Subject: A robot car for our school rental sets

We rent robotics sets to schools by the term and need a small four-wheel robot car with an AI camera. Pupils program it to recognise what it sees and hears. It needs a screen, a microphone and a speaker. We would take 2,000 a year, at no more than €90 each in parts and labour.

Rented cars have a hard life. A flat hand leaning anywhere on top with 50 N should not break or bend anything. Our bench must be able to change a wheel or a drive unit with hand tools.

The car should cross a 3 m mat within ten seconds, turn on the spot and climb a 5 mm carpet edge. Pupils must be able to aim the camera from 70° below the horizon to 70° above it, and it must stay where it is set. Each car goes back into a tray 230 x 180 x 140 mm inside, with its leads attached. It may weigh 750 g at most.

One charge must last a 45-minute lesson in which the car drives a third of the time. Our whole fleet runs on 7.4 V nominal, so please keep to that. The battery must comply with IEC 62133-2, charge by USB-C without coming out, and stay shut to anyone without a tool. Our staff also want to see its condition at return without opening anything.

The car has to work with what we already own:

- Construction parts with M4 holes at 8 mm pitch.
- 5 V sensor modules on 4P4C modular plugs, four at a time.
- Spare wheels whose hubs take a 5.4 mm shaft with two flats 3.7 mm apart, and need 6 mm of it. Pupils swap wheels by hand.

# The design

## What a school term does to the car

Two cases size the structure and the drive.

- **Leaning hand.** With 50 N over the front axle, 32 mm off the centreline, and wheels 105 mm apart, one wheel takes 50 × (52.5 + 32)/105 = 40 N.
- **Turning on the spot.** At 750 g and a friction of 1, a 65 mm tyre slips at 0.75 × 9.81/4 × 0.0325 = 0.060 N m. That is the mean; with the battery at the tail, a rear wheel may need a fifth more, 0.072 N m.

## Four driven wheels on a spine

| Choice | Taken | Rejected | Why it loses |
|---|---|---|---|
| Drive | Four driven wheels, steered by side speeds | Two wheels and a 12.7 mm ball caster | The ball meets a 5 mm edge at 78° from the vertical and stops; a 65 mm wheel meets it at 32° |
| Reduction | 48:1 | 120:1 | 9,600/120 = 80 rpm, or 0.27 m/s even unloaded; the mat needs 0.3 |
| Chassis | Extruded beam, bent brackets, flat deck | One moulded tub | A large mould for 2,000 a year, and one crack scraps the chassis |
| Camera tilt | Friction hinge | Servo | Adds cost, and hands would force its gears |
| Cells | Two 18650, 2.2 Ah | Two 14500, about 0.8 Ah | I allow a mean of 1.5 A; 45 minutes need 1.1 Ah |

The beam is 160 x 24 x 8 mm, with M4 holes at 8 mm pitch. Two identical brackets, 72 mm wide and 2 mm thick, hang below it and hold a gearmotor inside each flange.

## From 9,600 rpm to a floor speed

Four meshes of module 0.5 give 3 × 4 × 2 × 2 = 48, so the wheel turns at 200 rpm unloaded, or 0.68 m/s. The motor gives the wheel 0.08 N m at stall and 0.03 N m in steady running. At 0.03 N m the speed falls to 200 × (1 − 0.03/0.08) = 125 rpm, or 0.43 m/s.

Slip at 0.060 to 0.072 N m comes before stall, so the car should turn. That is at least twice the steady rating, so turning is for seconds only. Each motor has its own bridge, limited to 1.3 A, and a resetting fuse against a jam.

## The axle under a leaning hand

The gears sit on two axes 11.25 mm apart, which keeps the box 22.5 mm high. The second gear therefore runs on the output axle, on a 3.5 mm journal; the countersunk mouth of its bore leaves 0.86 mm under the pinion's teeth. An acetal journal of that size would see about 150 MPa. The spindle is therefore one piece of steel, from the wheel's seat to a 2 mm inner end that is pressed into the acetal inner shaft. The output gear, of acetal, sits on two flats against the spindle's collar, and the collar takes a pull on the wheel.

- **Bearings:** the 40 N acts 19.3 mm outside the outer bearing, and the bearings are 16.9 mm apart. They carry 86 N and 46 N.
- **Spindle:** the 40 N puts 625 N mm on it inside the second gear. A hand at the end of the battery case puts 46 N on one rear wheel, which makes that 625 × 46/40 = 719 N mm, or 719/4.2 = 171 MPa at 3.5 mm thick. A 2 mm neck there would see 719/0.785 = 916 MPa. The 2 mm inner end sees about 460 MPa. The steel is hardened to 38 HRC, for a yield of at least 940 MPa.
- **Wheel's end:** where the flats start, 46 × 17.4 = 800 N mm on a section modulus of 10 mm³ gives 80 MPa. Acetal yields at about 67, so this end is steel too.

Stock gearmotors would save the moulds, but they are sold by torque, not by side load on the shaft. I spend tooling money here and save it on the chassis.

The shaft shows 7.1 mm beyond the bracket, with the flats that the spare wheels need. Our rim's socket has 0.05 mm of play and two crush ribs, so the wheel goes on by hand.

## Deck, controller and hinge

The deck is 112 x 79 x 3 mm acrylic on five brass posts. Four stand on the beam. The fifth, 18 mm tall, stands on the front bracket under the camera's side, where the beam doesn't reach. The controller sits on 8 mm spacers; a fourth spacer beside the speaker takes the push of plugs into the headers.

The camera weighs about 3 g, 18 mm from its pivot: 0.5 N mm. A wave spring of 13 N/mm, squeezed by 0.7 mm, presses a nylon washer on the post with 9 N. At a friction of 0.2 and a mean radius of 2.6 mm, one face holds 4.7 N mm.

## A battery that staff can see

The pack is bought complete, with protection and a USB-C charger, so its supplier carries the certification. It lies across the tail in a clear polycarbonate case shut by four M4 screws. The case's ends step up to pass about 2 mm above the rear tyres.

## How the pieces are made

| Pieces | Material | Process and what it asks |
|---|---|---|
| Beam | 6063-T6 aluminium | Extruded, sawn, drilled, anodised; constant section |
| Motor brackets | 5052-H32 aluminium | Laser-cut, countersunk, bent, anodised; 2 mm inside radius |
| Deck | Acrylic | Laser-cut; flat, no tool |
| Gearbox halves | ABS | Moulded, parted at the seam; 1° draft |
| Gears, inner shafts | Acetal | Moulded; gates cut below the thrust faces of the running gears |
| Spindle | 23MnB4 steel | Cold-headed, knurl rolled, hardened, zinc-plated |
| Rims | ABS | Moulded; two slides for the tyre ridges |
| Tyres | Natural rubber | Hot-pressed in four tread segments |
| Tyre liners | Foam | Cut from tube |
| Motor straps | PVC | Die-cut, folded warm |
| Camera bracket, holder | ABS | Moulded; slides for the pivot bores |
| Case base, lid | PC | Moulded in polished tools; 0.8 mm inside radii |
| Two boards | FR4 | Etched, placed, soldered |

Motors, battery pack, display, camera module, speaker, antenna, connectors and fasteners are bought.

## Leads, assembly and repair

Four motor pairs loop round the deck to screw-terminal plugs. The battery lead loops to a 5.5 x 2.1 mm barrel plug. A 24-way ribbon arches to the camera with slack for its swing.

Brackets, posts and case base go on the beam first, then pack and lid, gearmotors, deck, controller and camera. Wheels go on last, with the inner shaft ends supported.

Each axle sits in an open notch at the bracket's edge. To change a drive unit, the bench pulls the wheel, unplugs the lead and removes two M3 screws. The unit then moves inward, lengthwise and down, with its shaft still in it.

## Check against the brief

- **50 N hand:** to be tested. The spindle holds by the sums above. The motor brackets see 46 × 40.5/16 = 116 MPa, against a yield of about 190. Slots in their tops would bring them to that yield, so outside the beam each has one hole only, for the fifth post. The deck's side rows leave 66.4 mm of its width at a post, where the post's hole alone would leave 74.8. That lifts its estimated 18 to 31 MPa by 74.8/66.4, to between 20 and 35 against about 70. Peaks at the holes' edges, still to be worked out, could use up that margin; the deck would then have to be thicker. Deck, camera, sockets and display, which a flat hand meets first, need the test.
- **3 m in ten seconds:** met, 7 s at the steady rating.
- **Turning on the spot:** to be tested with warm motors, in short turns; 0.08 N m at stall against about 0.072 at a rear wheel, by a guessed friction. If they stall, the car needs stronger motors.
- **5 mm edge:** to be tested. It needs a friction of 0.63 if the rear wheels don't help.
- **Camera:** travel met, 90° each way against 70°. Whether it stays set against the ribbon's pull, and the ribbon's life, are to be tested.
- **Screen, microphone, speaker:** met, with a 2.4 inch display, a microphone on the controller and a 1 W speaker.
- **Recognising sights and sounds:** not shown. The processor's speed and memory must be checked against the pupils' programs.
- **Tray:** met. 202 mm long with the camera looking down, about 161 mm wide over the leads, 121 mm high, against 230 x 180 x 140.
- **Mass:** 610 g by estimate against 750, to be weighed.
- **45 minutes:** to be tested; 2.2 Ah allows a mean of 2.9 A.
- **7.4 V, USB-C charging in place, visible pack, tool to open:** met, by two 3.7 V cells in series, a charging window, a clear case and four M4 nuts.
- **IEC 62133-2:** to be shown by the pack supplier's certificate.
- **M4 at 8 mm:** met. Beam and deck share one grid, since a part can't bridge rows that lie half a pitch apart. The deck's side rows have a hole every 8 mm, except at the camera's foot, a spacer and the antenna.
- **Sensor ports:** met, four 4P4C sockets at 5 V.
- **Spare wheels:** to be tested on the fleet's own wheels. The shaft shows 7.1 mm against 6. The M3 screws are countersunk, flush with the bracket: pan heads would stand 2.4 mm proud, 19 mm and more from the axle, and a wheel with a flat inner face would meet them and get only 4.7 mm.
- **Wheel change by hand:** to be tested. I expect 35 N or more, since a steel shaft gives less than an acetal one, and scatter between moulds could make some wheels too tight. The crush ribs' grip of 0.08 mm would then have to come down.
- **Repair with hand tools:** met, with a cross-head screwdriver and a 5.5 mm spanner.
- **2,000 a year at €90:** not costed; parts and labour must be priced before release. The untooled deck, identical brackets, hand-set camera and brushed motors without encoders serve it.

Other points: the middle of the case is 20 mm behind the rear axle, so a 50 N hand there tips the car back. This stays open: the case must move forward, or a skid under its rear edge must catch the tail, and neither is drawn yet. The lead loops can snag, and need ties to the deck, which the model lacks. The battery case has no mounting points: through an open 4.2 mm hole a wire could reach the pack, short the cells and start a fire. The charging window's 2 mm gap round the socket takes the plug's grip, so behind it a collar in the lid and a tongue on the base close in on the socket, to less than 1 mm. Whether a failing cell's gas still gets out at the seam is to be tested before release. Without encoders, the car does not hold a straight line by itself; software must trim its two sides, to be tried on the mat.

design.py (build123d, millimetres) builds the pieces and their assembly, and ends with product, the parts list, where each made piece names the folder of its shop programs. Its other words: bodies: what moves as one, the first standing still; joins: how the copies of a body hold; joints: a tree, each at 0 in the pose drawn; holds_by: the pair that keeps a setting, or hand, or load; stops: copies that meet at the end of a range; couples: gears, screws, belts and cables; rolls: how it runs on the floor; cables: drawn only; order: each copy with the way it comes from, and how far; show: about six seconds of the product at work; along: threaded on before the wire is fixed; yearly: how many are made in a year; spec: the ratings, loads, sizes and flows of such a product; drives: what moves each axis. Part 1 of 3:

FILE: design.py
"""Four-wheel-drive AI camera car. x points to the rear, y to the car's right, z up."""
import math

from build123d import *


# Chassis
GRID = 8
M4_HOLE, M3_HOLE, M2_HOLE = 4.2, 3.3, 2.2
AXLE_X, AXLE_Z = 56, 32.5
BEAM_L, BEAM_W, BEAM_H, BEAM_WALL = 160, 24, 8, 1.2
BEAM_Z = AXLE_Z + 19
BEAM_TOP = BEAM_Z + BEAM_H
BEAM_HOLES_X = [GRID * (k + 0.5) - BEAM_L / 2 for k in range(BEAM_L // GRID)]
BEAM_PORT = 3.3  # M4 core size; the threads in the port mouths are left uncut
BRACKET_L, BRACKET_W, BRACKET_H, BRACKET_T, BRACKET_R = 24, 72, 32, 2, 2
BRACKET_X = AXLE_X - BRACKET_L / 2
FLANGE_CORNER, SCREW_SINK = 1.5, 6.3  # the sink lays a countersunk M3 head flush
SHAFT_NOTCH = 7
STANDOFF_H, STANDOFF_AF, STANDOFF_STUD, STANDOFF_TAP = 10, 6, 6, 7.5
STANDOFFS = [(-76, -GRID), (28, -GRID), (28, GRID), (-20, GRID)]  # the fourth is under the controller
TALL_STANDOFF, TALL_STANDOFF_H = (-BRACKET_X, 3 * GRID), STANDOFF_H + BEAM_H  # on the front bracket, under the camera's side of the deck
DECK_POSTS = [*STANDOFFS, TALL_STANDOFF]
DECK_L, DECK_W, DECK_T, DECK_R = 112, 79, 3, 2.5
DECK_X = -24
DECK_Z = BEAM_TOP + STANDOFF_H
DECK_TOP = DECK_Z + DECK_T

# Wheel; z runs outward along the axle from the middle of the tyre
WHEEL_Y, WHEEL_W = 52.5, 26
RIM_R, RIM_WALL, RIDGE_R, RIDGE_W = 26, 1.7, 27.4, 1.4
SPOKES, SPOKE_TOP, SPOKE_BACK, SPOKE_WALL = 5, 12, 7.8, 1.5
SPOKE_ROOT, SPOKE_TIP = (8.5, 5.6), (23, 3)  # radius and half width
HUB_R, HUB_END, HUB_CORE = 4.4, -16, 3.2
HUB_RIB_W, HUB_RIB_R, HUB_RIB_END = 1.2, 6.2, -9
SOCKET_PLAY, GRIP_RIB_W, RIB_GRIP = 0.05, 1.2, 0.08  # the socket grips the shaft's round sides by two crush ribs, which bear the moulds' scatter
TYRE_WALL, TREAD_H, TREAD_ROWS, BEAD_GRIP = 2.2, 0.8, 23, 0.6
TYRE_CROWN, CROWN_HALF, SHOULDER_R = AXLE_Z - TREAD_H, 6.6, 10
LINER_OD, LINER_W = 59.4, 18.8
WHEEL_TURN = [-9, 20, 48, 0]  # front left, front right, rear left, rear right

# Gearmotor; x runs from the axle toward the motor, z outward along the axle
BOX_FRONT, BOX_REAR, BOX_HALF, BOX_FACE, BOX_R = -11.25, 25.8, 11.25, 9.4, 4.5
BOX_WALL, BOX_FLOOR = 1.3, 7.9
CRADLE_END, CRADLE_FLAT = 37.8, 8.7
LUG_X, LUG_L, LUG_W, LUG_H = 32.2, 3, 4.4, 0.8
MOUNT_X, MOUNT_Y = 20, 8.75
TAB_L, TAB_W, TAB_T, TAB_HOLE = 5, 5, 2.6, 2.8
BOX_SCREW_X, BOX_SCREW_Y, BOX_SCREW_Z = 22.9, 5.4, 6.4
DOWEL_XY, DOWEL_D = 8.2, 1.5
GEARBOX_Y = BRACKET_W / 2 - BRACKET_T - BOX_FACE
SHAFT_D, SHAFT_FLAT, SHAFT_END, FLAT_START = 5.4, 3.7, 18.5, 10.5  # TT gearmotor shaft
SHAFT_BORE, SEAT_ROOM = 1.7, 0.5  # the core through the inner shaft, and the room past the spindle's end
PIN_D, PIN_L, PIN_Z, JOURNAL_D, SPINDLE_END = 2, 18, -8.4, 3.5, 8
PRESS, RUN, GEAR_PLAY, LEAD_IN = 0.04, 0.1, 0.08, 0.3
KNURL_D, KNURL_L = 2.05, 4  # the crests are rolled to 2.1, and drawn as sunk into their hubs
MODULE, PRESSURE, BACKLASH = 0.5, 20, 0.09
PINION, CROWN, SECOND, SMALL, LARGE = 9, 27, 36, 15, 30  # teeth, 48 to 1 in all
SHIFT = {PINION: 0.4, SECOND: -0.4, SMALL: 0.25, LARGE: -0.25}
PIN_X = MODULE * (PINION + SECOND) / 2
CROWN_Z = (-5.2, -3.05, -2, 1.3)  # back, tooth root, tooth tip, end of its pinion
CROWN_R = (6.6, 7.8)
# With all end play and cocking taken up, wheels that overlap still pass each other by 0.15
SECOND_Z = (-1.3, 0.9, 5.3)  # back, face, end of its pinion
THIRD_Z, THIRD_HUB = (3.5, 4.9, 7.8), 3.8
JOURNAL_Z = (SECOND_Z[0] - RUN, SECOND_Z[2] + RUN)  # the spindle's shoulders
OUTPUT_Z = (JOURNAL_Z[1], 7.6)  # back, face
COLLAR_D, COLLAR_Z = 8, (7, 7.8)  # the spindle's collar, which backs the output gear and takes the wheel's pull
GATE_SINK = 0.6  # the countersink that cuts a gear's ring gate away under its thrust face
PINION_L = 4.2
MOTOR_D, MOTOR_FLAT, CAN_L, MOTOR_L, MOTOR_SHAFT = 20, 15, 20, 25, 9.5  # size 130
NOSE_D, NOSE_L, TAIL_D, TAIL_L = 6, 1.6, 5, 2
CAN_WALL, KEY_L, KEY_W, STAMP_D, STAMP_Z = 0.6, 1.5, (3, 4.5), 4.5, -13.5  # the cap's keys: on the flats, on the round sides
BRUSH_X, BRUSH_Y, BRUSH_Z = 6.3, 10.4, -21.8
STRAP_W, STRAP_T, STRAP_R, STRAP_START, STRAP_HOLE = 11.4, 1, 1.2, 29, TAIL_D + 0.3
STRAP_WINDOW = (LUG_X - 0.3, LUG_X + LUG_L + 1.5, LUG_W + 0.6)  # from, to, width
DRAFT = 1

# Controller; its coordinates are the car's x and y
SPACER_H, SPACER_D = 8, 4.5  # its two screws share the length: 4.4 of thread from above, 3 from below
BOARD_T = 1.6
BOARD_Z = DECK_TOP + SPACER_H
BOARD_TOP = BOARD_Z + BOARD_T
BOARD_X, BOARD_Y, BOARD_NOTCH = (-66.5, 18.5), (-35, 37.5), (-47.5, 15.5)
SPACERS = [(-63.5, 12.4), (15.5, -32), (15.5, 16.3)]
BOARD_REST = (-33.5, -9.5)  # a fourth spacer beside the speaker takes the push on the headers
PITCH, HEADER_H = 2.54, 8.5
HEADER_HOLE, SOCKET_HOLE, HEAVY_HOLE = 1, 0.9, 1.4
FRONT_ROWS_X = [-64.1 + k * PITCH for k in range(3)]  # ground, supply, signal
SIDE_ROWS_Y = [-30.9 + k * PITCH for k in range(3)]
FRONT_SIX_Y = 1.6
FRONT_EIGHT_Y = FRONT_SIX_Y - 7 * PITCH
SIDE_EIGHT_X = -46.8
I2C_AT = [(-55.5 + k * PITCH, 4.1) for k in range(2)]
JUMPER_AT = (-53.5, -8)
RJ_W, RJ_D, RJ_H, RJ_Y = 10.2, 12.6, 15, -30.7
RJ_X = [-31.3 + k * 12.4 for k in range(4)]
RJ_PINS = [((k - 1.5) * PITCH / 2, 2.2 + PITCH * (k % 2)) for k in range(4)]
RJ_PEGS, RJ_PEG_HOLE = [(-4, 0), (4, 0)], 2.4
TERMINAL_PITCH, TERMINAL_Y, TERMINAL_PIN_X, PLUG_L, WIRE_Z = 3.96, -13.4, 12.2, 11.8, 3.4
TERMINAL_PINS = [(TERMINAL_PIN_X - BOARD_X[1], (k - 3.5) * TERMINAL_PITCH) for k in range(8)]
PLUGS_Y = [TERMINAL_Y + (2 * k - 3) * TERMINAL_PITCH for k in range(4)]
DRIVER_X, DRIVERS_Y = 0.5, [-20.9 + 6.6 * k for k in range(4)]  # under the board
JACK_AT, JACK_AXIS = (22, 8.7), 6.5
JACK_SLOTS = [((-13.7, 0), (1, 3)), ((-7.7, 0), (1, 3)), ((-10.7, 4.7), (3, 1))]  # DC-005: place and size for centre pin, sleeve and shunt
DC_PLUG_ELBOW, DC_PLUG_TAIL = 16, 11
SWITCH_AT, SWITCH_THROW = (10.6, 24.6), 3
SWITCH_PINS = [(0, 4.7 * k) for k in (-1, 0, 1)]  # SS-12D06
USB_AT = (10.6, 35)
USB_SLOTS = [((x, y), (0.6, length)) for x in (-4.32, 4.32) for y, length in ((-3.105, 1.7), (1.075, 1.4))]  # GCT USB4105
USB_PEGS, USB_PEG_HOLE, USB_L = [(-2.89, -2.605), (2.89, -2.605)], 0.65, 7.35
SOUND_AT, SOUND_HOLE = (-61.5, -31.8), 0.5  # over the microphone
BUTTONS = [(-44.4, 34.7), (-40.4, 34.7)]
DISPLAY_L, DISPLAY_W, DISPLAY_T, DISPLAY_TAPE, DISPLAY_AT = 42.7, 60.3, 2.4, 1, (-16, 6.9)  # 2.4 inch TFT
DISPLAY_SOCKET_AT, TAIL_W, TAIL_T, TAPE_STRIP = (-20.4, 32.7), 12.5, 0.2, (8, 50)
CARD_AT, CARD_SOCKET, CARD = (-2.5, 30.2), (14, 14.5, 1.9), (11, 15, 0.8)  # microSD
RIBBON_AT, RIBBON_WAYS, RIBBON_PITCH = (-42.6, 23), 24, 0.5
SOCKET_L, SOCKET_W, SOCKET_H = 17, 5, 2
SPEAKER_AT, SPEAKER_D, SPEAKER_H, SPEAKER_PAD = (-49.5, -13.5), 26, 5, 2
SPEAKER_LEADS = [(-17, -21), (-17, -19)]
PROCESSOR_AT, RADIO_SOCKET = (-24, 14), (7, 7, -2.7)  # the module under the board, and the IPEX socket near its corner
ANTENNA_AT, ANTENNA = (13, 33.5), (15, 6, 0.2)  # on the deck under the controller's right edge, away from beam and motors

# Camera; the holder's z runs up the camera board from the pivot, and the lens looks along -x
PIVOT = (-71.5, 23.5, DECK_TOP + 16)
CAMERA_LEAN, CAMERA_SWING = 13, 90
MOUNT_W, POST_T, POST_X, POST_TOP, POST_DRAFT, LEDGE_W = 32, 3.2, (-3, 3.5), 3.6, 0.6, 3.6
FOOT_W, FOOT_X, FOOT_TOE, FOOT_SCREW_X, FOOT_SCREW_Y, FOOT_SEAT = 9, -8.5, 3.5, -5.4, 12, 2.7
WEB_T, WEB_H = 2.5, 10
PIVOT_D, PIVOT_BORE, TRUNNION_L, SHOULDER_L, INSERT_D, INSERT_L = 3, 3.2, 1.9, 6, 3, 3
FRICTION_D, FRICTION_T, SPRING_D, SPRING_FREE, SPRING_FITTED = 7, 2, 5, 1.9, 1.2
POST_FACE = MOUNT_W / 2 - POST_T
HOLDER_Y, HOLDER_R, HOLDER_TOP = (2 * RUN - POST_FACE, POST_FACE - FRICTION_T), 3.6, 4
SPRING_SEAT = HOLDER_Y[1] + SHOULDER_L - SPRING_FITTED
CAMERA_W, CAMERA_TOP, CAMERA_T, TONGUE_W, TONGUE_END = 25, 32, 1.2, 11, -1.6
LENS_Z, FRONT_SOCKET_Z, BACK_SOCKET_Z = 21, 7.7, 12.5

# Battery case; z runs from the seam
CASE_AT = (76, 0, BEAM_TOP + 14.5)
CASE_W, CASE_L, CASE_WALL, CASE_R = 44, 90, 1.4, 3
CASE_FILLET = 0.8  # the inside corners have a radius of half a wall
CASE_TONGUE = (-6, 6)
NOTCH_X, NOTCH_Y, NOTCH_R = 11, 35, 4
LID_H, LID_T, LID_EAR = 18.5, 2, 7.5
BASE_H, BASE_T, BASE_EAR, BASE_STEP, BASE_STEP_Y = 10.5, 1.8, 5, 2.3, 38
CASE_SCREWS = [(x, y) for x in (-16.5, 16.5) for y in (-40.5, 40.5)]
FEET_SCREWS = [(x, y) for x in (-GRID, 0) for y in (-GRID, GRID)]
HEAD_SEAT, FOOT_FLOOR, HEX_POCKET, FOOT_SIZE = 3, 2.6, 7.2, (18.6, 11)
CASE_FOOT = CASE_AT[2] - BASE_H - BEAM_TOP
CELL_D, CELL_L, SLEEVE_T = 18.4, 65, 0.3  # 18650
PACK_Z = LID_H - LID_T - 0.4 - CELL_D / 2 - SLEEVE_T
LEAD_D, LEAD_X, LEAD_Z = 3.4, -5, 1.85
RETAINER_D, RETAINER_T = 7, 0.5
CHARGE_X, CHARGE_L, CHARGE_WINDOW = 4, 10.5, (8, 13.2)  # the window takes a USB-C plug's grip, 6.5 x 12.35
CHARGE_SLOT = (4.2, 11.4)  # in the collar behind the window, close round the socket
LEAD_NOTCH, WINDOW_LEAN = (4, 3.7), 3  # the edges of notch and window lean, since the mould's halves shut along them

BOTTOM = (Align.CENTER, Align.CENTER, Align.MIN)
TOP = (Align.CENTER, Align.CENTER, Align.MAX)
SIDES = (-1, 1)


def level(z):
    return Plane.XY.offset(z)


def polar(radius, angle):
    return radius * math.cos(angle), radius * math.sin(angle)


def span(x0, x1, y0, y1):
    with BuildSketch() as sketch:
        with Locations(((x0 + x1) / 2, (y0 + y1) / 2)):
            Rectangle(abs(x1 - x0), abs(y1 - y0))
    return sketch.sketch


def block(x0, x1, y0, y1, z0, z1):
    return Solid.make_box(abs(x1 - x0), abs(y1 - y0), abs(z1 - z0), Plane((min(x0, x1), min(y0, y1), min(z0, z1))))


def turned(*points):
    """A body of revolution about z from its (radius, z) corners."""
    with BuildPart() as body:
        with BuildSketch(Plane.XZ):
            Polygon(*points, align=None)
        revolve(axis=Axis.Z)
    return body.part


def post(diameter, z0, z1, draft=0.0):
    """A round post of that diameter at z0, which narrows toward z1 by the draft."""
    end = diameter / 2 - abs(z1 - z0) * math.tan(math.radians(draft))
    return turned((0, z0), (diameter / 2, z0), (end, z1), (0, z1))


def flatted(diameter, across):
    with BuildSketch() as sketch:
        Circle(diameter / 2)
        Rectangle(2 * diameter, across, mode=Mode.INTERSECT)
    return sketch.sketch


# ---------------------------------------------------------------- chassis


def beam_section():
    """The extrusion: a stepped nut channel between two chambers, each with a screw port."""
    with BuildSketch() as section:
        Rectangle(BEAM_W, BEAM_H)
        inner = BEAM_H / 2 - BEAM_WALL
        for width, low, high in ((4.8, 2, BEAM_H / 2), (6.8, -0.9, 2), (4.4, -inner, -0.9)):
            add(span(-width / 2, width / 2, low, high), mode=Mode.SUBTRACT)
        for s in SIDES:
            add(span(s * 4.6, s * 6.8, -inner, inner), mode=Mode.SUBTRACT)
            add(span(s * 3.4, s * 4.6, -inner, -1.9), mode=Mode.SUBTRACT)
            with Locations((s * GRID, 0)):
                Circle(BEAM_PORT / 2, mode=Mode.SUBTRACT)
            with Locations((s * BEAM_W / 2, 0)):
                RectangleRounded(1, BEAM_H - 2, 0.45, mode=Mode.SUBTRACT)
        fillet([v for v in section.vertices() if abs(v.Y) > inner - 0.1 and abs(abs(v.Y) - 3) > 0.01], 0.3)
    return section.sketch


def make_beam():
    with BuildPart() as beam:
        extrude(Plane.YZ * beam_section(), BEAM_L / 2, both=True)
        with Locations([(x, s * GRID) for x in BEAM_HOLES_X for s in SIDES]):
            Hole(M4_HOLE / 2)
    return beam.part


def flange_holes():
    """(x, drop below the beam, diameter); the axle passes through the notch at -x."""
    axle, drop = -BRACKET_L / 2, BEAM_Z - AXLE_Z
    grid = [(x, drop + s * MOUNT_Y, M4_HOLE) for x in (-GRID, 0) for s in SIDES]
    motor = [(axle + MOUNT_X, drop + s * MOUNT_Y, M3_HOLE) for s in SIDES]
    return [*grid, *motor, (axle + PIN_X, drop, M4_HOLE), (axle, drop, SHAFT_NOTCH)]


def web_openings():
    with BuildSketch() as openings:
        with GridLocations(GRID, GRID, 3, 3):
            Circle(M4_HOLE / 2)
        with Locations((0, TALL_STANDOFF[1])):  # the only hole outside the beam, where a leaning hand bends the web
            Circle(M4_HOLE / 2)
    return openings.sketch


def make_motor_bracket():
    with BuildPart() as bracket:
        with BuildSketch(Plane.YZ):
            RectangleRounded(BRACKET_W, 4 * BRACKET_H, BRACKET_R + BRACKET_T, align=(Align.CENTER, Align.MAX))
            with Locations((0, -BRACKET_T)):
                RectangleRounded(BRACKET_W - 2 * BRACKET_T, 3 * BRACKET_H, BRACKET_R, align=(Align.CENTER, Align.MAX), mode=Mode.SUBTRACT)
            Rectangle(BRACKET_W, 2 * BRACKET_H, mode=Mode.INTERSECT)
        extrude(amount=BRACKET_L / 2, both=True)
        fillet(bracket.edges().filter_by(Axis.Y).group_by(Axis.Z)[0], FLANGE_CORNER)
        extrude(web_openings(), -BRACKET_T, mode=Mode.SUBTRACT)
        with BuildSketch(Plane.XZ):
            for x, drop, diameter in flange_holes():
                with Locations((x, -drop)):
                    Circle(diameter / 2)
        extrude(amount=BRACKET_W, both=True, mode=Mode.SUBTRACT)
        sinks = [Location((x, s * BRACKET_W / 2, -drop), (90 * s, 0, 0)) for x, drop, diameter in flange_holes() if diameter == M3_HOLE for s in SIDES]
        with Locations(sinks):  # the gearmotors' screws lie flush, clear of any wheel
            add(post(SCREW_SINK, 0, (SCREW_SINK - M3_HOLE) / 2, 45), mode=Mode.SUBTRACT)
    return bracket.part


FOOT_SCREWS = [(PIVOT[0] + FOOT_SCREW_X, PIVOT[1] + s * FOOT_SCREW_Y) for s in SIDES]


def deck_face():
    front, rear = STANDOFFS[0][0], STANDOFFS[1][0]
    grid = [(front, GRID * k) for k in (-4, -3, -2, -1, 0, 3)] + [(rear, GRID * k) for k in range(-4, 5)]
    # The side rows leave out the places of a spacer on the left, and of camera and antenna on the right
    grid += [(front + GRID * k, s * 4 * GRID) for s, row in ((-1, range(1, 11)), (1, range(2, 10))) for k in row]
    with BuildSketch() as deck:
        with Locations((DECK_X, 0)):
            RectangleRounded(DECK_L, DECK_W, DECK_R)
        for places, diameter in (({*grid, *DECK_POSTS}, M4_HOLE), ([*FOOT_SCREWS, *SPACERS, BOARD_REST], M2_HOLE + 0.2)):
            with Locations(sorted(places)):
                Circle(diameter / 2, mode=Mode.SUBTRACT)
    return deck.sketch


def make_deck():
    with BuildPart() as deck:
        extrude(deck_face(), DECK_T)
    return deck.part


# ---------------------------------------------------------------- wheel


def star(inset=0.0):
    """The five spokes, with round valleys between them."""
    (r0, w0), (r1, w1) = SPOKE_ROOT, SPOKE_TIP
    root, tip = (w0 + (w1 - w0) * (radius - r0) / (r1 - r0) - inset for radius in (3, r1))
    with BuildSketch() as spokes:
        with PolarLocations(0, SPOKES):
            Polygon((0, 0), (3, -root), (r1, -tip), (r1, tip), (3, root), align=None)
        fillet([v for v in spokes.vertices() if math.hypot(v.X, v.Y) < 14], 3 + inset)
    return spokes.sketch


def spoke_pockets(more=0.0):
    """The spokes are cored from behind."""
    with BuildPart() as pockets:
        with BuildSketch(level(SPOKE_BACK)):
            with PolarLocations(0, SPOKES):
                Polygon((11 - more, -3.3 - more), (20 + more, -1.8 - more), (20 + more, 1.8 + more), (11 - more, 3.3 + more), align=None)
        extrude(amount=SPOKE_TOP - SPOKE_BACK - SPOKE_WALL - 0.2 + more, taper=3)
    return pockets.part


def make_rim():
    side, inside = WHEEL_W / 2, RIM_R - RIM_WALL
    ridge = side - TYRE_WALL
    with BuildPart() as rim:
        # Drum, with its dished lip and the ledge that the spokes land on
        with BuildSketch(Plane.XZ) as drum:
            Polygon((inside + 0.1, -side), (RIM_R, -side), (RIM_R, side), (24.2, side), (22.4, 11.9), (22.2, 9.3), (20.4, 9.3), (20.3, SPOKE_BACK), (inside - 0.2, SPOKE_BACK), align=None)
            fillet([v for v in drum.vertices() if v.Y > 11], 0.7)
            for s in SIDES:  # ridges inside the tyre's beads
                Polygon((RIM_R - 1, s * ridge), (RIDGE_R, s * ridge), (RIDGE_R, s * (ridge - 1)), (RIM_R, s * (ridge - RIDGE_W)), (RIM_R - 1, s * (ridge - RIDGE_W)), align=None)
        revolve(axis=Axis.Z)
        with BuildPart():
            extrude(level(SPOKE_BACK) * star(), SPOKE_TOP - SPOKE_BACK - 0.4, taper=3)
            extrude(level(SPOKE_TOP - 0.4) * star(0.25), 0.4, taper=40)
        add(spoke_pockets(), mode=Mode.SUBTRACT)
        # Hub, with the sunk cap, its five mock nuts and a dimple on each spoke
        add(turned((0, HUB_END), (HUB_R - 0.2, HUB_END), (HUB_R + 0.1, 4.6), (HUB_R + 1, 5.5), (9.3, 5.5), (9.8, SPOKE_BACK), (0, SPOKE_BACK)))
        add(turned((0, 9), (5, 9), (5.5, 8.5), (5.6, 7.2), (7.9, 7.2), (8.6, SPOKE_TOP - 0.4), (9, SPOKE_TOP), (0, SPOKE_TOP)), mode=Mode.SUBTRACT)
        with PolarLocations(6.5, SPOKES, 180 / SPOKES):
            add(turned((0, 7), (1, 7), (0.9, 8), (0.5, 8.4), (0, 8.4)))
        with PolarLocations(14.7, SPOKES):
            add(post(1.3, SPOKE_TOP, SPOKE_TOP - 0.3, 30), mode=Mode.SUBTRACT)
        with BuildPart(mode=Mode.PRIVATE) as rib:
            extrude(level(5.5) * span(HUB_R - 1, HUB_RIB_R, -HUB_RIB_W / 2, HUB_RIB_W / 2), HUB_RIB_END - 5.5, taper=0.6)
        with PolarLocations(0, SPOKES):
            add(rib.part)
        # Socket for the TT shaft, 5.4 with 3.7 flats; a hand pushes the wheel on over the two ribs until the shaft's tip meets the floor
        with BuildSketch(level(HUB_END)):
            add(flatted(SHAFT_D + SOCKET_PLAY, SHAFT_FLAT + SOCKET_PLAY))
            Rectangle(2 * SHAFT_D, GRIP_RIB_W, mode=Mode.SUBTRACT)
            add(flatted(SHAFT_D - RIB_GRIP, GRIP_RIB_W))
        extrude(amount=GEARBOX_Y + SHAFT_END - WHEEL_Y - HUB_END, mode=Mode.SUBTRACT)
        extrude(level(HUB_END) * flatted(SHAFT_D + 0.7, SHAFT_FLAT + 0.7), 0.5, taper=45, mode=Mode.SUBTRACT)
        add(post(HUB_CORE, HUB_END, 7.2, 0.6), mode=Mode.SUBTRACT)
    return rim.part


def tyre_body(rise=0.0, side=WHEEL_W / 2, bore=RIM_R - BEAD_GRIP):
    """The solid under the carcass's crown and shoulders, lifted by rise and closed at the sidewalls."""
    with BuildPart() as body:
        with BuildSketch(Plane.XZ):
            with Locations((TYRE_CROWN + rise, 0)):
                RectangleRounded(40, 2 * (CROWN_HALF + SHOULDER_R + rise), SHOULDER_R + rise, align=(Align.MAX, Align.CENTER))
            add(span(bore, 2 * AXLE_Z, -side, side), mode=Mode.INTERSECT)
        revolve(axis=Axis.Z)
    return body.part


def tread_row():
    """One chevron and its two shoulder blocks."""
    with BuildPart() as row:
        with BuildSketch(Plane.YZ.offset(-RIM_R)):
            for s in SIDES:
                Polygon((-4.1, s * 0.9), (1.4, s * 0.9), (4.1, s * 6.2), (-1.4, s * 6.2), align=None)
                add(span(-1.4, 4.1, s * 8, s * 12.2))
        extrude(amount=-10)
        add(tyre_body(TREAD_H), mode=Mode.INTERSECT)
        add(tyre_body(-0.5), mode=Mode.SUBTRACT)
    return row.part


def make_tyre():
    with BuildPart() as tyre:
        add(tyre_body())
        with PolarLocations(0, TREAD_ROWS):
            add(tread_row())
        add(tyre_body(-TYRE_WALL + 0.2, WHEEL_W / 2 - TYRE_WALL, RIM_R - 1), mode=Mode.SUBTRACT)
        for s in SIDES:  # the beads are stretched onto the rim over a lead-in
            add(post(2 * RIM_R, s * WHEEL_W / 2, s * (WHEEL_W / 2 - 1), 45), mode=Mode.SUBTRACT)
    return tyre.part


def make_tyre_liner():
    with BuildPart() as liner:
        Cylinder(LINER_OD / 2, LINER_W)
        Hole(RIM_R)
    return liner.part


# ---------------------------------------------------------------- gearmotor


def gear_face(teeth, turn=0.0):
    """Involute teeth, the first at that angle."""
    shift, angle = SHIFT[teeth], math.radians(PRESSURE)
    pitch = MODULE * teeth / 2
    base, root, tip = pitch * math.cos(angle), pitch - MODULE * (1.25 - shift), pitch + MODULE * (shift + (0.9 if teeth == PINION else 1))

    def half(radius):
        roll = math.acos(min(base / radius, 1))
        thick = (math.pi / 2 + 2 * shift * math.tan(angle)) / teeth - BACKLASH / (4 * pitch)
        return thick + math.tan(angle) - angle - math.tan(roll) + roll

    with BuildSketch() as face:
        with BuildLine():
            for k in range(teeth):
                middle = math.radians(turn) + 2 * math.pi * k / teeth
                for s in SIDES:
                    flank = [polar(r, middle + s * half(r)) for r in (root, base, (base + tip) / 2, tip)]
                    Line(*flank[:2])
                    ThreePointArc(*flank[1:])
                Line(polar(tip, middle - half(tip)), polar(tip, middle + half(tip)))
                Line(polar(root, middle + half(root)), polar(root, middle + 2 * math.pi / teeth - half(root)))
        make_face()
    return face.sketch


def knurled(shaft, *starts):
    """The 2 mm shaft with a straight knurl from each of those levels."""
    with BuildPart() as body:
        add(shaft)
        for z in starts:
            add(post(KNURL_D, z, z + KNURL_L), mode=Mode.SUBTRACT)
            with BuildSketch(level(z)):
                Polygon(*(polar(KNURL_D / 2 - 0.08 * (k % 2), k * math.pi / 12) for k in range(24)), align=None)
            extrude(amount=KNURL_L)
    return body.part


def make_motor_pinion():
    with BuildPart() as pinion:
        extrude(gear_face(PINION, -90), PINION_L)
        Hole((PIN_D - PRESS) / 2)
    return pinion.part


def crown_tooth():
    _, root, tip, _ = CROWN_Z
    with BuildPart() as tooth:
        for radius, foot, land in zip(CROWN_R, (0.52, 0.74), (0.21, 0.13)):
            with BuildSketch(Plane.YZ.offset(radius)):
                Polygon((-foot, root), (foot, root), (land, tip), (-land, tip), align=None)
        loft(ruled=True)
    return tooth.part


def gate_sink(axle, end, way):
    """The countersink in the bore's mouth at that end, which looks along way."""
    return post(axle + GEAR_PLAY + 2 * GATE_SINK, end, end - way * GATE_SINK, 45)


def make_crown_gear():
    back, root, _, end = CROWN_Z
    with BuildPart() as gear:
        add(post(2 * CROWN_R[1] + 0.2, root, back, DRAFT))
        with PolarLocations(0, CROWN):
            add(crown_tooth())
        extrude(level(root) * gear_face(PINION), end - root)
        Hole((PIN_D + GEAR_PLAY) / 2)
        add(gate_sink(PIN_D, back, -1), mode=Mode.SUBTRACT)
    return gear.part


def compound_gear(teeth, levels, turn, axle, hub_end=None):
    back, face, end = levels
    with BuildPart() as gear:
        extrude(level(back) * gear_face(teeth), face - back)
        extrude(level(face) * gear_face(SMALL, turn), end - face)
        if hub_end:  # lengthens the bore, so that the gear can't cock
            add(post(THIRD_HUB, back, hub_end, DRAFT))
        Hole((axle + GEAR_PLAY) / 2)
        add(gate_sink(axle, end, 1), mode=Mode.SUBTRACT)
    return gear.part


def make_second_gear():
    return compound_gear(SECOND, SECOND_Z, 180, JOURNAL_D)


def make_third_gear():
    return compound_gear(LARGE, THIRD_Z, 0, PIN_D, CROWN_Z[3] + RUN)


def make_spindle():
    """From the inner shaft's seat outward: the second gear's journal, the output gear's flats, the collar and the wheel's end."""
    (low, high), (seat, collar) = JOURNAL_Z, COLLAR_Z
    r, journal, end = PIN_D / 2, JOURNAL_D / 2, low - SPINDLE_END
    with BuildPart() as spindle:
        add(turned((0, end), (r - 0.2, end), (r, end + 0.4), (r, low), (journal - 0.2, low), (journal, low + 0.2), (journal, high), (0, high)))
        extrude(level(high) * flatted(SHAFT_D, SHAFT_FLAT), seat - high)
        add(post(COLLAR_D, seat, collar))
        add(shaft_end(collar))
    return knurled(spindle.part, end + 1)


def shaft_end(start):
    """Half of the output shaft from start outward: journal, two flats and a lead-in."""
    with BuildPart() as shaft:
        add(turned((0, start), (SHAFT_D / 2, start), (SHAFT_D / 2, SHAFT_END - 0.4), (SHAFT_D / 2 - 0.4, SHAFT_END), (0, SHAFT_END)))
        for s in SIDES:
            add(block(-SHAFT_D, SHAFT_D, s * SHAFT_FLAT / 2, s * SHAFT_D, FLAT_START, SHAFT_END), mode=Mode.SUBTRACT)
    return shaft.part


def spindle_seat(mouth, end):
    """Deeper than the spindle's end, with a lead-in."""
    r, way = (PIN_D - PRESS) / 2, math.copysign(1, end - mouth)
    return turned((0, mouth), (r + LEAD_IN / 2, mouth), (r, mouth + way * LEAD_IN), (r, end), (0, end))


def make_output_gear():
    """Pressed over the spindle's journal onto its flats, up to the collar."""
    back, face = OUTPUT_Z
    with BuildPart() as gear:
        extrude(level(back) * gear_face(LARGE), face - back)
        extrude(level(back) * flatted(SHAFT_D - PRESS, SHAFT_FLAT - PRESS), face - back, mode=Mode.SUBTRACT)
        add(post(COLLAR_D + RUN, COLLAR_Z[0], face), mode=Mode.SUBTRACT)
    return gear.part


INNER_COLLAR = (-7, -5.9)


def make_inner_shaft():
    (low, high), seat_end = INNER_COLLAR, JOURNAL_Z[0] - SPINDLE_END - SEAT_ROOM
    with BuildPart() as shaft:
        add(shaft_end(-low).rotate(Axis.X, 180))
        add(post(7.4, low, high, 3))
        add(post(4.6, high, JOURNAL_Z[0], DRAFT))
        add(spindle_seat(JOURNAL_Z[0], seat_end), mode=Mode.SUBTRACT)
        add(post(SHAFT_BORE, seat_end, -SHAFT_END, 0.6), mode=Mode.SUBTRACT)
    return shaft.part


def box_outline(wall=0.0, rear=BOX_REAR):
    with BuildSketch() as outline:
        add(span(BOX_FRONT + wall, rear, wall - BOX_HALF, BOX_HALF - wall))
        fillet(outline.vertices().group_by(Axis.X)[0], BOX_R - wall)
    return outline.sketch


def along_motor(sketch, x0, x1):
    with BuildPart() as body:
        extrude(Plane.YZ.offset(x0) * sketch, x1 - x0)
    return body.part


def motor_room():
    """The bed of the can and of its nose in a shell that lies above z = 0."""
    with BuildPart() as room:
        add(along_motor(flatted(MOTOR_D + RUN, MOTOR_FLAT + RUN), BOX_REAR - 1, CRADLE_END + 1))
        extrude(span(BOX_REAR - 0.15, CRADLE_END + 2, -15, 15), BOX_FACE, taper=DRAFT, mode=Mode.INTERSECT)
        with Locations(Plane.YZ.offset(BOX_REAR - NOSE_L - 0.1)):
            Cylinder((NOSE_D + RUN) / 2, 3, align=BOTTOM)
    return room.part


def gearbox_shell(screw_boss):
    """What base and cover share, from the seam at z = 0 upward."""
    with BuildPart() as shell:
        extrude(box_outline(), BOX_FACE, taper=DRAFT)
        fillet([e for e in shell.faces().sort_by(Axis.Z)[-1].edges() if e.center().X < BOX_REAR - 1], 0.6)
        with BuildPart():
            add(along_motor(flatted(2 * BOX_HALF - 0.1, 2 * CRADLE_FLAT), BOX_REAR - 1.5, CRADLE_END))
            extrude(span(0, CRADLE_END, -15, 15), BOX_FACE, taper=DRAFT, mode=Mode.INTERSECT)
        with BuildSketch(Plane.XZ):  # the strap's lug, with its ramp
            Polygon((LUG_X, CRADLE_FLAT), (LUG_X + LUG_L, CRADLE_FLAT), (LUG_X + 1.2, CRADLE_FLAT + LUG_H), (LUG_X, CRADLE_FLAT + LUG_H), align=None)
        extrude(amount=LUG_W / 2, both=True)
        with BuildPart(mode=Mode.SUBTRACT):
            extrude(box_outline(BOX_WALL, BOX_REAR - 1.5), BOX_FLOOR, taper=DRAFT)
            for x, y, diameter in ((MOUNT_X, MOUNT_Y, 5.4), (BOX_SCREW_X, BOX_SCREW_Y, screw_boss), (-DOWEL_XY, DOWEL_XY, 3.6)):
                with Locations([(x, s * y) for s in SIDES]):
                    add(post(diameter, 0, BOX_FLOOR, -DRAFT), mode=Mode.SUBTRACT)
            for s in SIDES:
                extrude(span(MOUNT_X + 0.5, BOX_REAR, s * (BOX_SCREW_Y + 0.5), s * BOX_HALF), BOX_FLOOR, taper=-DRAFT, mode=Mode.SUBTRACT)
                extrude(span(BOX_SCREW_X, BOX_REAR, s * (BOX_SCREW_Y - 1.5), s * BOX_HALF), BOX_FLOOR, taper=-DRAFT, mode=Mode.SUBTRACT)
        add(motor_room(), mode=Mode.SUBTRACT)
        with Locations([(MOUNT_X, s * MOUNT_Y) for s in SIDES]):
            add(post(M3_HOLE, 0, BOX_FACE, 0.5), mode=Mode.SUBTRACT)
    return shell.part


def make_gearbox_cover():
    with BuildPart() as cover:
        add(gearbox_shell(6))
        with Locations((PIN_X, 0)):  # locating boss, which also seats the gear pin
            add(turned((0, BOX_FACE), (2, BOX_FACE), (1.95, BOX_FACE + 1.5), (1.6, BOX_FACE + 1.9), (0, BOX_FACE + 1.9)))
            add(turned((0, BOX_FLOOR), (1.3, BOX_FLOOR), (1.02, BOX_FLOOR + 0.3), (1.02, PIN_Z + PIN_L + 0.2), (0, PIN_Z + PIN_L + 0.2)), mode=Mode.SUBTRACT)
        add(post(SHAFT_D + RUN, BOX_FLOOR, BOX_FACE), mode=Mode.SUBTRACT)
        with Locations([(BOX_SCREW_X, s * BOX_SCREW_Y) for s in SIDES]):
            add(post(2.5, 0, BOX_SCREW_Z, 0.5), mode=Mode.SUBTRACT)
            add(post(4.4, BOX_FACE, BOX_SCREW_Z, DRAFT), mode=Mode.SUBTRACT)
        with Locations([(-DOWEL_XY, s * DOWEL_XY) for s in SIDES]):
            add(post(DOWEL_D + 0.15, 0, 3, DRAFT), mode=Mode.SUBTRACT)
    return cover.part


def make_gearbox_base():
    with BuildPart() as base:
        add(gearbox_shell(4.6).rotate(Axis.X, 180))
        add(post(8.4, -BOX_FLOOR, INNER_COLLAR[0] - RUN, 10))
        add(post(SHAFT_D + RUN, -BOX_FACE, INNER_COLLAR[0]), mode=Mode.SUBTRACT)
        with BuildSketch():  # the TT gearmotor's end tab, unused here
            add(span(BOX_FRONT - TAB_L, BOX_FRONT + 0.6, -TAB_W / 2, TAB_W / 2))
            fillet(vertices().group_by(Axis.X)[0], 0.5)
            with Locations((BOX_FRONT - TAB_L / 2, 0)):
                Circle(TAB_HOLE / 2, mode=Mode.SUBTRACT)
        extrude(amount=-TAB_T, taper=DRAFT)
        with Locations((PIN_X, 0)):
            add(post(4.8, -BOX_FLOOR, CROWN_Z[0] - RUN, 2))
            add(post(PIN_D - 0.03, PIN_Z, CROWN_Z[0]), mode=Mode.SUBTRACT)  # the cover shuts the pin in
        with Locations([(BOX_SCREW_X, s * BOX_SCREW_Y) for s in SIDES]):
            add(post(1.8, 0, -7.5, 0.5), mode=Mode.SUBTRACT)
        with Locations([(-DOWEL_XY, s * DOWEL_XY) for s in SIDES]):
            add(turned((0, 0), (DOWEL_D / 2, 0), (DOWEL_D / 2 - 0.04, 1.7), (0.45, 2), (0, 2)))
    return base.part


def make_motor_strap():
    end, wide = BOX_REAR + MOTOR_L, 2 * CRADLE_FLAT
    with BuildPart() as strap:
        with BuildSketch(Plane.XZ):
            with Locations((end + STRAP_T, 0)):
                RectangleRounded(end, wide + 2 * STRAP_T, STRAP_R + STRAP_T, align=(Align.MAX, Align.CENTER))
            with Locations((end, 0)):
                RectangleRounded(end, wide, STRAP_R, align=(Align.MAX, Align.CENTER), mode=Mode.SUBTRACT)
            add(span(STRAP_START, 2 * end, -wide, wide), mode=Mode.INTERSECT)
        extrude(amount=STRAP_W / 2, both=True)
        extrude(span(*STRAP_WINDOW[:2], -STRAP_WINDOW[2] / 2, STRAP_WINDOW[2] / 2), wide, both=True, mode=Mode.SUBTRACT)
        with Locations(Plane.YZ.offset(end)):
            Cylinder(STRAP_HOLE / 2, 4, mode=Mode.SUBTRACT)
    return strap.part


# The bought motor; its shaft points along +z from the front face


def cap_keys():
    """The end cap's four keys, in the notches of the can's rim."""
    with BuildPart() as keys:
        with BuildSketch(level(-CAN_L)):
            Rectangle(KEY_W[0], 2 * MOTOR_D)
            Rectangle(2 * MOTOR_D, KEY_W[1])
            add(flatted(MOTOR_D - 4 * CAN_WALL, MOTOR_FLAT - 4 * CAN_WALL), mode=Mode.SUBTRACT)
        extrude(amount=KEY_L)
    return keys.part


def make_motor_can():
    with BuildPart() as can:
        extrude(flatted(MOTOR_D, MOTOR_FLAT), -CAN_L)
        fillet(can.faces().sort_by(Axis.Z)[-1].edges(), 0.7)
        extrude(level(-0.7) * flatted(MOTOR_D - 2 * CAN_WALL, MOTOR_FLAT - 2 * CAN_WALL), -CAN_L, mode=Mode.SUBTRACT)
        add(cap_keys(), mode=Mode.SUBTRACT)
        with Locations([Location((0, s * MOTOR_FLAT / 2, STAMP_Z), (90 * s, 0, 0)) for s in SIDES]):  # a round stamp on each flat
            add(post(STAMP_D, 0, 0.2, 45), mode=Mode.SUBTRACT)
        Cylinder(NOSE_D / 2, NOSE_L, align=BOTTOM)
        Hole(PIN_D / 2 + 0.03)
    return can.part


def make_motor_magnet():
    with BuildPart() as magnet:
        with BuildSketch(level(-3)):
            Circle(MOTOR_D / 2 - CAN_WALL)
            Circle(6.7, mode=Mode.SUBTRACT)
            add(span(3, 10, -5.6, 5.6), mode=Mode.INTERSECT)
        extrude(amount=-13)
    return magnet.part


def make_motor_rotor():
    with BuildPart() as rotor:
        add(turned((0, -26.6), (1, -26.6), (1, -23.4), (1.9, -23.4), (1.9, -16.5), (1, -16.5), (1, -2.5), (1.7, -2.5), (1.7, -0.8), (1, -0.8), (1, MOTOR_SHAFT), (0, MOTOR_SHAFT)))
        with BuildSketch(level(-5)):
            Circle(6.3)
            Circle(5.3, mode=Mode.SUBTRACT)
            with PolarLocations(6, 3, 60):
                Rectangle(3, 1.8, mode=Mode.SUBTRACT)
            with PolarLocations(2.9, 3):
                Rectangle(5.8, 2)
        extrude(amount=-9)
    return knurled(rotor.part, MOTOR_SHAFT - PINION_L)


def make_motor_winding():
    with BuildPart() as winding:
        add(turned((0, -16.5), (3.8, -16.5), (5, -15), (5, -4), (3.8, -2.5), (0, -2.5)))
        with PolarLocations(4.6, 3, 60):
            Box(4, 0.8, 40, mode=Mode.SUBTRACT)
        add(make_motor_rotor(), mode=Mode.SUBTRACT)
    return winding.part


def make_motor_brush():
    with BuildPart() as brush:
        with BuildSketch():
            Polygon((1.92, -2), (2.2, -2), (2.2, 1.5), (BRUSH_X + 0.15, 4.4), (BRUSH_X + 0.15, BRUSH_Y), (BRUSH_X - 0.15, BRUSH_Y), (BRUSH_X - 0.15, 4.55), (1.92, 1.65), align=None)
        extrude(amount=1, both=True)
    return brush.part


BRUSH_PLACES = [Location((0, 0, BRUSH_Z), (0, turn, 0)) for turn in (0, 180)]


def make_motor_end_cap():
    with BuildPart() as cap:
        extrude(level(-CAN_L) * flatted(MOTOR_D, MOTOR_FLAT), CAN_L - MOTOR_L)
        fillet(cap.faces().sort_by(Axis.Z)[0].edges(), 1)
        extrude(level(-CAN_L) * flatted(MOTOR_D - 2 * CAN_WALL, MOTOR_FLAT - 2 * CAN_WALL), KEY_L)
        with BuildPart():
            extrude(level(-CAN_L) * flatted(MOTOR_D, MOTOR_FLAT), KEY_L)
            add(cap_keys(), mode=Mode.INTERSECT)
        extrude(level(-23.5) * flatted(MOTOR_D - 3.4, MOTOR_FLAT - 3.4), 6, mode=Mode.SUBTRACT)
        add(post(TAIL_D, -MOTOR_L, -MOTOR_L - TAIL_L))
        Hole(PIN_D / 2 + 0.03)
        with Locations(BRUSH_PLACES):
            add(make_motor_brush(), mode=Mode.SUBTRACT)
    return cap.part


# ---------------------------------------------------------------- camera


def make_camera_bracket():
    """Stands on z = 0, with the pivot above its origin."""
    pivot, half = PIVOT[2] - DECK_TOP, MOUNT_W / 2
    front, rear = POST_X
    with BuildPart() as bracket:
        for s in SIDES:
            with BuildPart():  # post
                extrude(span(front, rear, s * (POST_FACE - LEDGE_W), s * half), pivot + POST_TOP, taper=POST_DRAFT)
                fillet(edges().filter_by(Axis.Y).group_by(Axis.Z)[-1], 1.2)
            with BuildPart():  # gusseted foot
                extrude(span(FOOT_X, rear, s * (half - FOOT_W), s * half), WEB_H, taper=POST_DRAFT)
                with BuildSketch(Plane.XZ):
                    Polygon((FOOT_X - 1, FOOT_TOE - 1), (FOOT_X + WEB_H, FOOT_TOE + WEB_H), (FOOT_X - 1, FOOT_TOE + WEB_H), align=None)
                extrude(amount=half, both=True, mode=Mode.SUBTRACT)
        # The posts' inner faces have no draft, and stand on the ledges where the holder's flanks end their swing
        add(block(front, rear, -POST_FACE, POST_FACE, pivot - HOLDER_R - 0.05, pivot + POST_TOP), mode=Mode.SUBTRACT)
        extrude(span(rear - WEB_T, rear, -half, half), WEB_H, taper=POST_DRAFT)
        with Locations([(FOOT_SCREW_X, s * FOOT_SCREW_Y, 0) for s in SIDES]):
            Cylinder(M2_HOLE / 2, FOOT_SEAT, align=BOTTOM, mode=Mode.SUBTRACT)
        with BuildSketch(level(FOOT_SEAT)):  # pockets that hold the M2 nuts
            with Locations([(FOOT_SCREW_X, s * FOOT_SCREW_Y) for s in SIDES]):
                RegularPolygon(2.02, 6, major_radius=False, rotation=30)
        extrude(amount=WEB_H - FOOT_SEAT, taper=-POST_DRAFT, mode=Mode.SUBTRACT)
        for s in SIDES:  # cored from below
            extrude(span(-1.4, rear - 1.5, s * (half - FOOT_W + 1.5), s * (half - 1.5)), WEB_H - 2, taper=DRAFT, mode=Mode.SUBTRACT)
        # One bore runs through the right post and ends blind in the left; the spring has a square seat
        with Locations(Location((0, 0, pivot), (-90, 0, 0))):
            add(post(PIVOT_BORE, HOLDER_Y[0] - TRUNNION_L - LEAD_IN, half), mode=Mode.SUBTRACT)
            add(post(SPRING_D + 0.3, SPRING_SEAT, half), mode=Mode.SUBTRACT)
    return bracket.part


def make_camera_holder():
    left, right = HOLDER_Y
    with BuildPart() as holder:
        with BuildSketch(Plane.XZ.offset(-right)) as section:
            Circle(HOLDER_R)
            Polygon((-HOLDER_R, 0), (HOLDER_R, 0), (HOLDER_R - 0.05, HOLDER_TOP), (0.05 - HOLDER_R, HOLDER_TOP), align=None)
            fillet([v for v in section.vertices() if v.Y > HOLDER_TOP - 0.1], 0.8)
        extrude(amount=right - left)
        with Locations(Plane.XZ.offset(-left)):
            Cylinder(PIVOT_D / 2, TRUNNION_L, align=BOTTOM)
        chamfer(holder.faces().sort_by(Axis.Y)[0].edges(), LEAD_IN)
        with Locations(Plane.XZ.offset(-right)):  # for the M2 heat-set insert
            Cylinder(INSERT_D / 2, INSERT_L + 0.7, align=BOTTOM, mode=Mode.SUBTRACT)
        # Pocket in which the camera board's tongue is glued, with its lead-in
        with BuildSketch(level(TONGUE_END - 0.3)):
            Rectangle(CAMERA_T + 0.15, TONGUE_W + 0.3)
        extrude(amount=HOLDER_TOP - TONGUE_END + 0.3, taper=-0.55, mode=Mode.SUBTRACT)
        extrude(level(HOLDER_TOP) * span(-1.3, 1.3, -TONGUE_W / 2 - 0.9, TONGUE_W / 2 + 0.9), -0.8, taper=45, mode=Mode.SUBTRACT)
        # The end beside the trunnion is cored from below
        extrude(level(-HOLDER_R) * span(-1.6, 1.6, left + 2, -1.7 - TONGUE_W / 2), HOLDER_R + HOLDER_TOP - 2, taper=DRAFT, mode=Mode.SUBTRACT)
    return holder.part


def camera_board_face():
    with BuildSketch() as board:
        add(span(-CAMERA_W / 2, CAMERA_W / 2, HOLDER_TOP, CAMERA_TOP))
        add(span(-TONGUE_W / 2, TONGUE_W / 2, TONGUE_END, HOLDER_TOP))
        fillet(board.vertices(), 0.5)
    return board.sketch


def make_camera_board():
    with BuildPart() as board:
        extrude(camera_board_face(), CAMERA_T)
    return board.part


def make_camera_module():
    """Sensor housing and lens barrel, standing on the board's face."""
    with BuildPart() as module:
        Box(8.6, 8.6, 2, align=BOTTOM)
        with BuildSketch(level(2)):
            RectangleRounded(8.2, 8.2, 2)
        extrude(amount=1.4)
        add(turned((0, 3.4), (3.3, 3.4), (3.3, 4.6), (3.7, 4.6), (3.7, 6), (3.4, 6.3), (1.9, 6.3), (1.1, 5.7), (0, 5.7)))
        with PolarLocations(3.7, 6):
            add(post(1, 5.2, 6.3), mode=Mode.SUBTRACT)
    return module.part


def make_camera_lens():
    with BuildPart() as lens:
        add(turned((0, 5.7), (1.1, 5.7), (0.7, 5.95), (0, 6.05)))
    return lens.part


def make_camera_tail():
    """The module's flexible tail, from its housing down into the front socket."""
    mouth = FRONT_SOCKET_Z - LENS_Z + SOCKET_W / 2
    with BuildPart() as tail:
        with BuildSketch(level(0.9)):
            add(span(-3, 3, mouth, -4.3))
            add(span(-6.2, 6.2, mouth - 2.5, mouth + 0.6))
        extrude(amount=0.3)
    return tail.part


def make_ribbon_socket():
    """24 ways at 0.5; the mouth faces +y."""
    with BuildPart() as socket:
        Box(SOCKET_L, SOCKET_W, SOCKET_H, align=BOTTOM)
        add(block(-SOCKET_L / 2 + 1, SOCKET_L / 2 - 1, 0, SOCKET_W, 1.35, SOCKET_H), mode=Mode.SUBTRACT)
        add(block(-6.4, 6.4, -0.5, SOCKET_W, 0.75, 1.35), mode=Mode.SUBTRACT)
    return socket.part


def make_ribbon_latch():
    with BuildPart() as latch:
        add(block(-SOCKET_L / 2 + 1, SOCKET_L / 2 - 1, 0, SOCKET_W / 2 + 0.5, 1.35, SOCKET_H))
    return latch.part


# ---------------------------------------------------------------- controller


def header_pins(ways):
    return [(0, (k - (ways - 1) / 2) * PITCH) for k in range(ways)]


FRONT_SIX = [(x, FRONT_SIX_Y, 0) for x in FRONT_ROWS_X]
FRONT_EIGHT = [(x, FRONT_EIGHT_Y, 0) for x in FRONT_ROWS_X]
SIDE_EIGHT = [(SIDE_EIGHT_X, y, 90) for y in SIDE_ROWS_Y]

def placed(pins, x, y, turn=0):
    c, s = math.cos(math.radians(turn)), math.sin(math.radians(turn))
    return [(x + u * c - v * s, y + u * s + v * c) for u, v in pins]


def lead_holes():
    """Hole diameter and places for every part with leads or pegs through the board."""
    headers = [p for at in FRONT_SIX for p in placed(header_pins(6), *at)]
    headers += [p for at in FRONT_EIGHT + SIDE_EIGHT for p in placed(header_pins(8), *at)]
    headers += [p for at in I2C_AT for p in placed(header_pins(4), *at)] + placed(header_pins(3), *JUMPER_AT)
    sockets = [p for x in RJ_X for p in placed(RJ_PINS, x, RJ_Y)] + SPEAKER_LEADS
    heavy = placed(TERMINAL_PINS, BOARD_X[1], TERMINAL_Y) + placed(SWITCH_PINS, *SWITCH_AT)
    pegs = {RJ_PEG_HOLE: [p for x in RJ_X for p in placed(RJ_PEGS, x, RJ_Y)], USB_PEG_HOLE: placed(USB_PEGS, *USB_AT)}
    return {HEADER_HOLE: headers, SOCKET_HOLE: sockets, HEAVY_HOLE: heavy, **pegs}


def controller_face():
    with BuildSketch() as board:
        add(span(*BOARD_X, *BOARD_Y))
        add(span(BOARD_X[0], BOARD_NOTCH[0], BOARD_NOTCH[1], BOARD_Y[1]), mode=Mode.SUBTRACT)
        fillet(board.vertices(), 1.5)
    return board.sketch


def make_controller_board():
    with BuildPart() as board:
        extrude(controller_face(), BOARD_T)
        for diameter, places in (*lead_holes().items(), (M2_HOLE, SPACERS), (SOUND_HOLE, [SOUND_AT])):
            with Locations(places):
                Hole(diameter / 2)
        with BuildSketch():
            for at, slots in ((JACK_AT, JACK_SLOTS), (USB_AT, USB_SLOTS)):
                for place, (wide, long) in slots:
                    with Locations(placed([place], *at)):
                        SlotOverall(max(wide, long), min(wide, long), rotation=90 * (long > wide))
        extrude(amount=BOARD_T, mode=Mode.SUBTRACT)
    return board.part


def leads(places, diameter):
    with BuildPart() as pins:
        with Locations(places):
            Cylinder(diameter / 2, BOARD_T + 1.2, align=TOP)
    return pins.part


def lugs(slots, below, above):
    """Flat lugs that stand in those slots."""
    with BuildPart() as flats:
        with BuildSketch(level(-below)):
            for place, size in slots:
                with Locations(place):
                    Rectangle(*(v - min(size) / 2 for v in size))
        extrude(amount=below + above)
    return flats.part


def make_header(ways):
    with BuildPart() as header:
        Box(PITCH - 0.04, ways * PITCH - 0.1, HEADER_H, align=BOTTOM)
        with BuildSketch(level(HEADER_H)):
            with Locations(header_pins(ways)):
                Rectangle(1.1, 1.1)
        extrude(amount=-6, mode=Mode.SUBTRACT)
        add(leads(header_pins(ways), 0.7))
    return header.part


def make_voltage_selector():
    with BuildPart() as selector:
        Box(PITCH, 3 * PITCH, 2.5, align=BOTTOM)
        add(block(-1.2, 1.2, -PITCH / 2, 1.5 * PITCH, 2.5, 8.5))
        add(block(-0.3, 0.3, -PITCH - 0.3, -PITCH + 0.3, 2.5, 8.3))
        add(leads(header_pins(3), 0.7))
    return selector.part


def make_rj11_socket():
    """For a 4P4C modular plug, 7.65 x 6.6; the mouth faces -y, with the latch steps at the top."""
    with BuildPart() as socket:
        Box(RJ_W, RJ_D, RJ_H, align=BOTTOM)
        chamfer(socket.edges().filter_by(Axis.Y).group_by(Axis.Z)[-1], 0.3)
        for width, low, high in ((7.9, 3.3, 10.2), (6, 10.2, 11.8), (3.8, 11.8, 13.4)):
            add(block(-width / 2, width / 2, -RJ_D / 2, RJ_D / 2 - 2, low, high), mode=Mode.SUBTRACT)
        add(block(-3.95, 3.95, -RJ_D / 2, -RJ_D / 2 + 2.2, 0, 3.3), mode=Mode.SUBTRACT)
        with BuildSketch(Plane.YZ):
            Polygon((-3.6, 3.3), (-2.8, 3.3), (3, 5.3), (2.8, 5.7), align=None)
        contact = extrude(amount=0.2, both=True, mode=Mode.PRIVATE)
        with GridLocations(1.02, 1, 4, 1):
            add(contact)
        add(leads(RJ_PINS, 0.6))
        with Locations(RJ_PEGS):  # split pegs, which take the plug's forces off the pins
            r = (RJ_PEG_HOLE - RUN) / 2
            add(turned((0, 0), (r, 0), (r, -BOARD_T - 0.6), (r - 0.5, -BOARD_T - 1.5), (0, -BOARD_T - 1.5)))
            add(block(-0.2, 0.2, -r, r, -BOARD_T - 1.5, -0.6), mode=Mode.SUBTRACT)
    return socket.part


def make_motor_terminal():
    """Eight ways at 3.96; the mouths face +x at the origin."""
    half = 4 * TERMINAL_PITCH
    with BuildPart() as terminal:
        add(block(-7.3, 0, -half, half, 0, 8.2))
        with Locations([(0, y) for _, y in TERMINAL_PINS]):
            add(block(-7.3, -5.5, -1.4, 1.4, 0.8, 7.2), mode=Mode.SUBTRACT)
        with Locations([(0, y - TERMINAL_Y) for y in PLUGS_Y]):
            add(block(-4.7, 0, -3.4, 3.4, 1, 6.6), mode=Mode.SUBTRACT)
        with Locations(TERMINAL_PINS):
            add(post(1, 0, 4.6))
        add(leads(TERMINAL_PINS, 1))
    return terminal.part


def make_motor_plug():
    half = TERMINAL_PITCH - 0.05
    with BuildPart() as plug:
        add(block(-4.5, 0, -3.42, 3.42, 0.98, 6.62))
        add(block(0, 4.5, -half, half, 0.4, 8.2))
        add(block(4.5, PLUG_L, -half, half, 0.4, 10.8))
        with BuildSketch(Plane.XZ):  # latch
            Polygon((-1.5, 8.3), (0.5, 8.3), (0.5, 8.2), (4.5, 8.2), (4.5, 9.7), (0, 9.7), (-1.5, 9), align=None)
        extrude(amount=1.1, both=True)
        with Locations([(0, s * TERMINAL_PITCH / 2) for s in SIDES]):
            add(block(6, PLUG_L, -1.4, 1.4, WIRE_Z - 1.6, WIRE_Z + 1.6), mode=Mode.SUBTRACT)
            with Locations((8.3, 0)):
                add(post(3, 8.8, 10.8), mode=Mode.SUBTRACT)
                add(block(-1.3, 1.3, -0.25, 0.25, 8.2, 8.8), mode=Mode.SUBTRACT)
    return plug.part


def make_motor_driver():
    """HSOP-8; hangs under the board by its leads and its heat pad."""
    with BuildPart() as driver:
        Box(3.9, 4.9, 1.5, align=TOP)
        with BuildSketch(Plane.XZ):
            for s in SIDES:
                Polygon(*((s * x, z) for x, z in ((1.9, -0.9), (2.45, -0.9), (2.55, -0.2), (3, -0.2), (3, 0), (2.35, 0), (2.25, -0.7), (1.9, -0.7))[::s]), align=None)
        pair = extrude(amount=0.2, both=True, mode=Mode.PRIVATE)
        with GridLocations(1, PITCH / 2, 1, 4):
            add(pair)
    return driver.part


def make_power_jack():
    """DC-005, for a 5.5 x 2.1 barrel plug; the mouth faces +x at the origin."""
    with BuildPart() as jack:
        add(block(-3.5, 0, -4.5, 4.5, 0, 11))
        add(block(-14, -3.5, -4.1, 4.1, 0, JACK_AXIS))
        with Locations(Plane.YZ.offset(-14).location * Pos(0, JACK_AXIS)):
            Cylinder(4.1, 10.5, align=BOTTOM)
            Cylinder(1.8, 0.4, align=TOP)
        with Locations(Plane.YZ.location * Pos(0, JACK_AXIS)):
            Cylinder(2.75, 9.5, align=TOP, mode=Mode.SUBTRACT)
            with Locations((0, 0, -1.5)):
                Cylinder(1, 8, align=TOP)
        add(lugs(JACK_SLOTS, BOARD_T + 1.6, 3))
        add(block(-12, -9.4, 4, 4.5, 2.5, 3))  # the shunt's lug leaves by the side
    return jack.part


def make_power_plug():
    with BuildPart() as plug:
        with BuildSketch():
            Polygon((-8.5, 1.05), (0, 1.05), (0, 0), (DC_PLUG_ELBOW + 4, 0), (DC_PLUG_ELBOW + 4, 3.3), (DC_PLUG_ELBOW + 2.8, 4.5), (1.6, 4.5), (1, 3.9), (1, 2.77), (-8.5, 2.77), align=None)
        revolve(axis=Axis.X)
        with Locations((DC_PLUG_ELBOW, 0)):
            add(post(6.6, 0, -DC_PLUG_TAIL, 4))
            add(post(LEAD_D + 0.1, -DC_PLUG_TAIL, 3 - DC_PLUG_TAIL), mode=Mode.SUBTRACT)
    return plug.part


def make_switch_body():
    with BuildPart() as body:
        Box(6.6, 12.7, 6, align=BOTTOM)
        add(block(-2.4, 2.4, -5, 5, 3, 5.5), mode=Mode.SUBTRACT)
        add(block(-1.85, 1.85, -1.8 - SWITCH_THROW / 2, 1.8 + SWITCH_THROW / 2, 5.5, 6), mode=Mode.SUBTRACT)
        add(leads(SWITCH_PINS, 1.1))
    return body.part


def make_switch_slider():
    with BuildPart() as slider:
        add(block(-2.35, 2.35, -3.2, 3.2, 3.03, 5.47))
        add(block(-1.8, 1.8, -1.8, 1.8, 5.47, 11))
    return slider.part
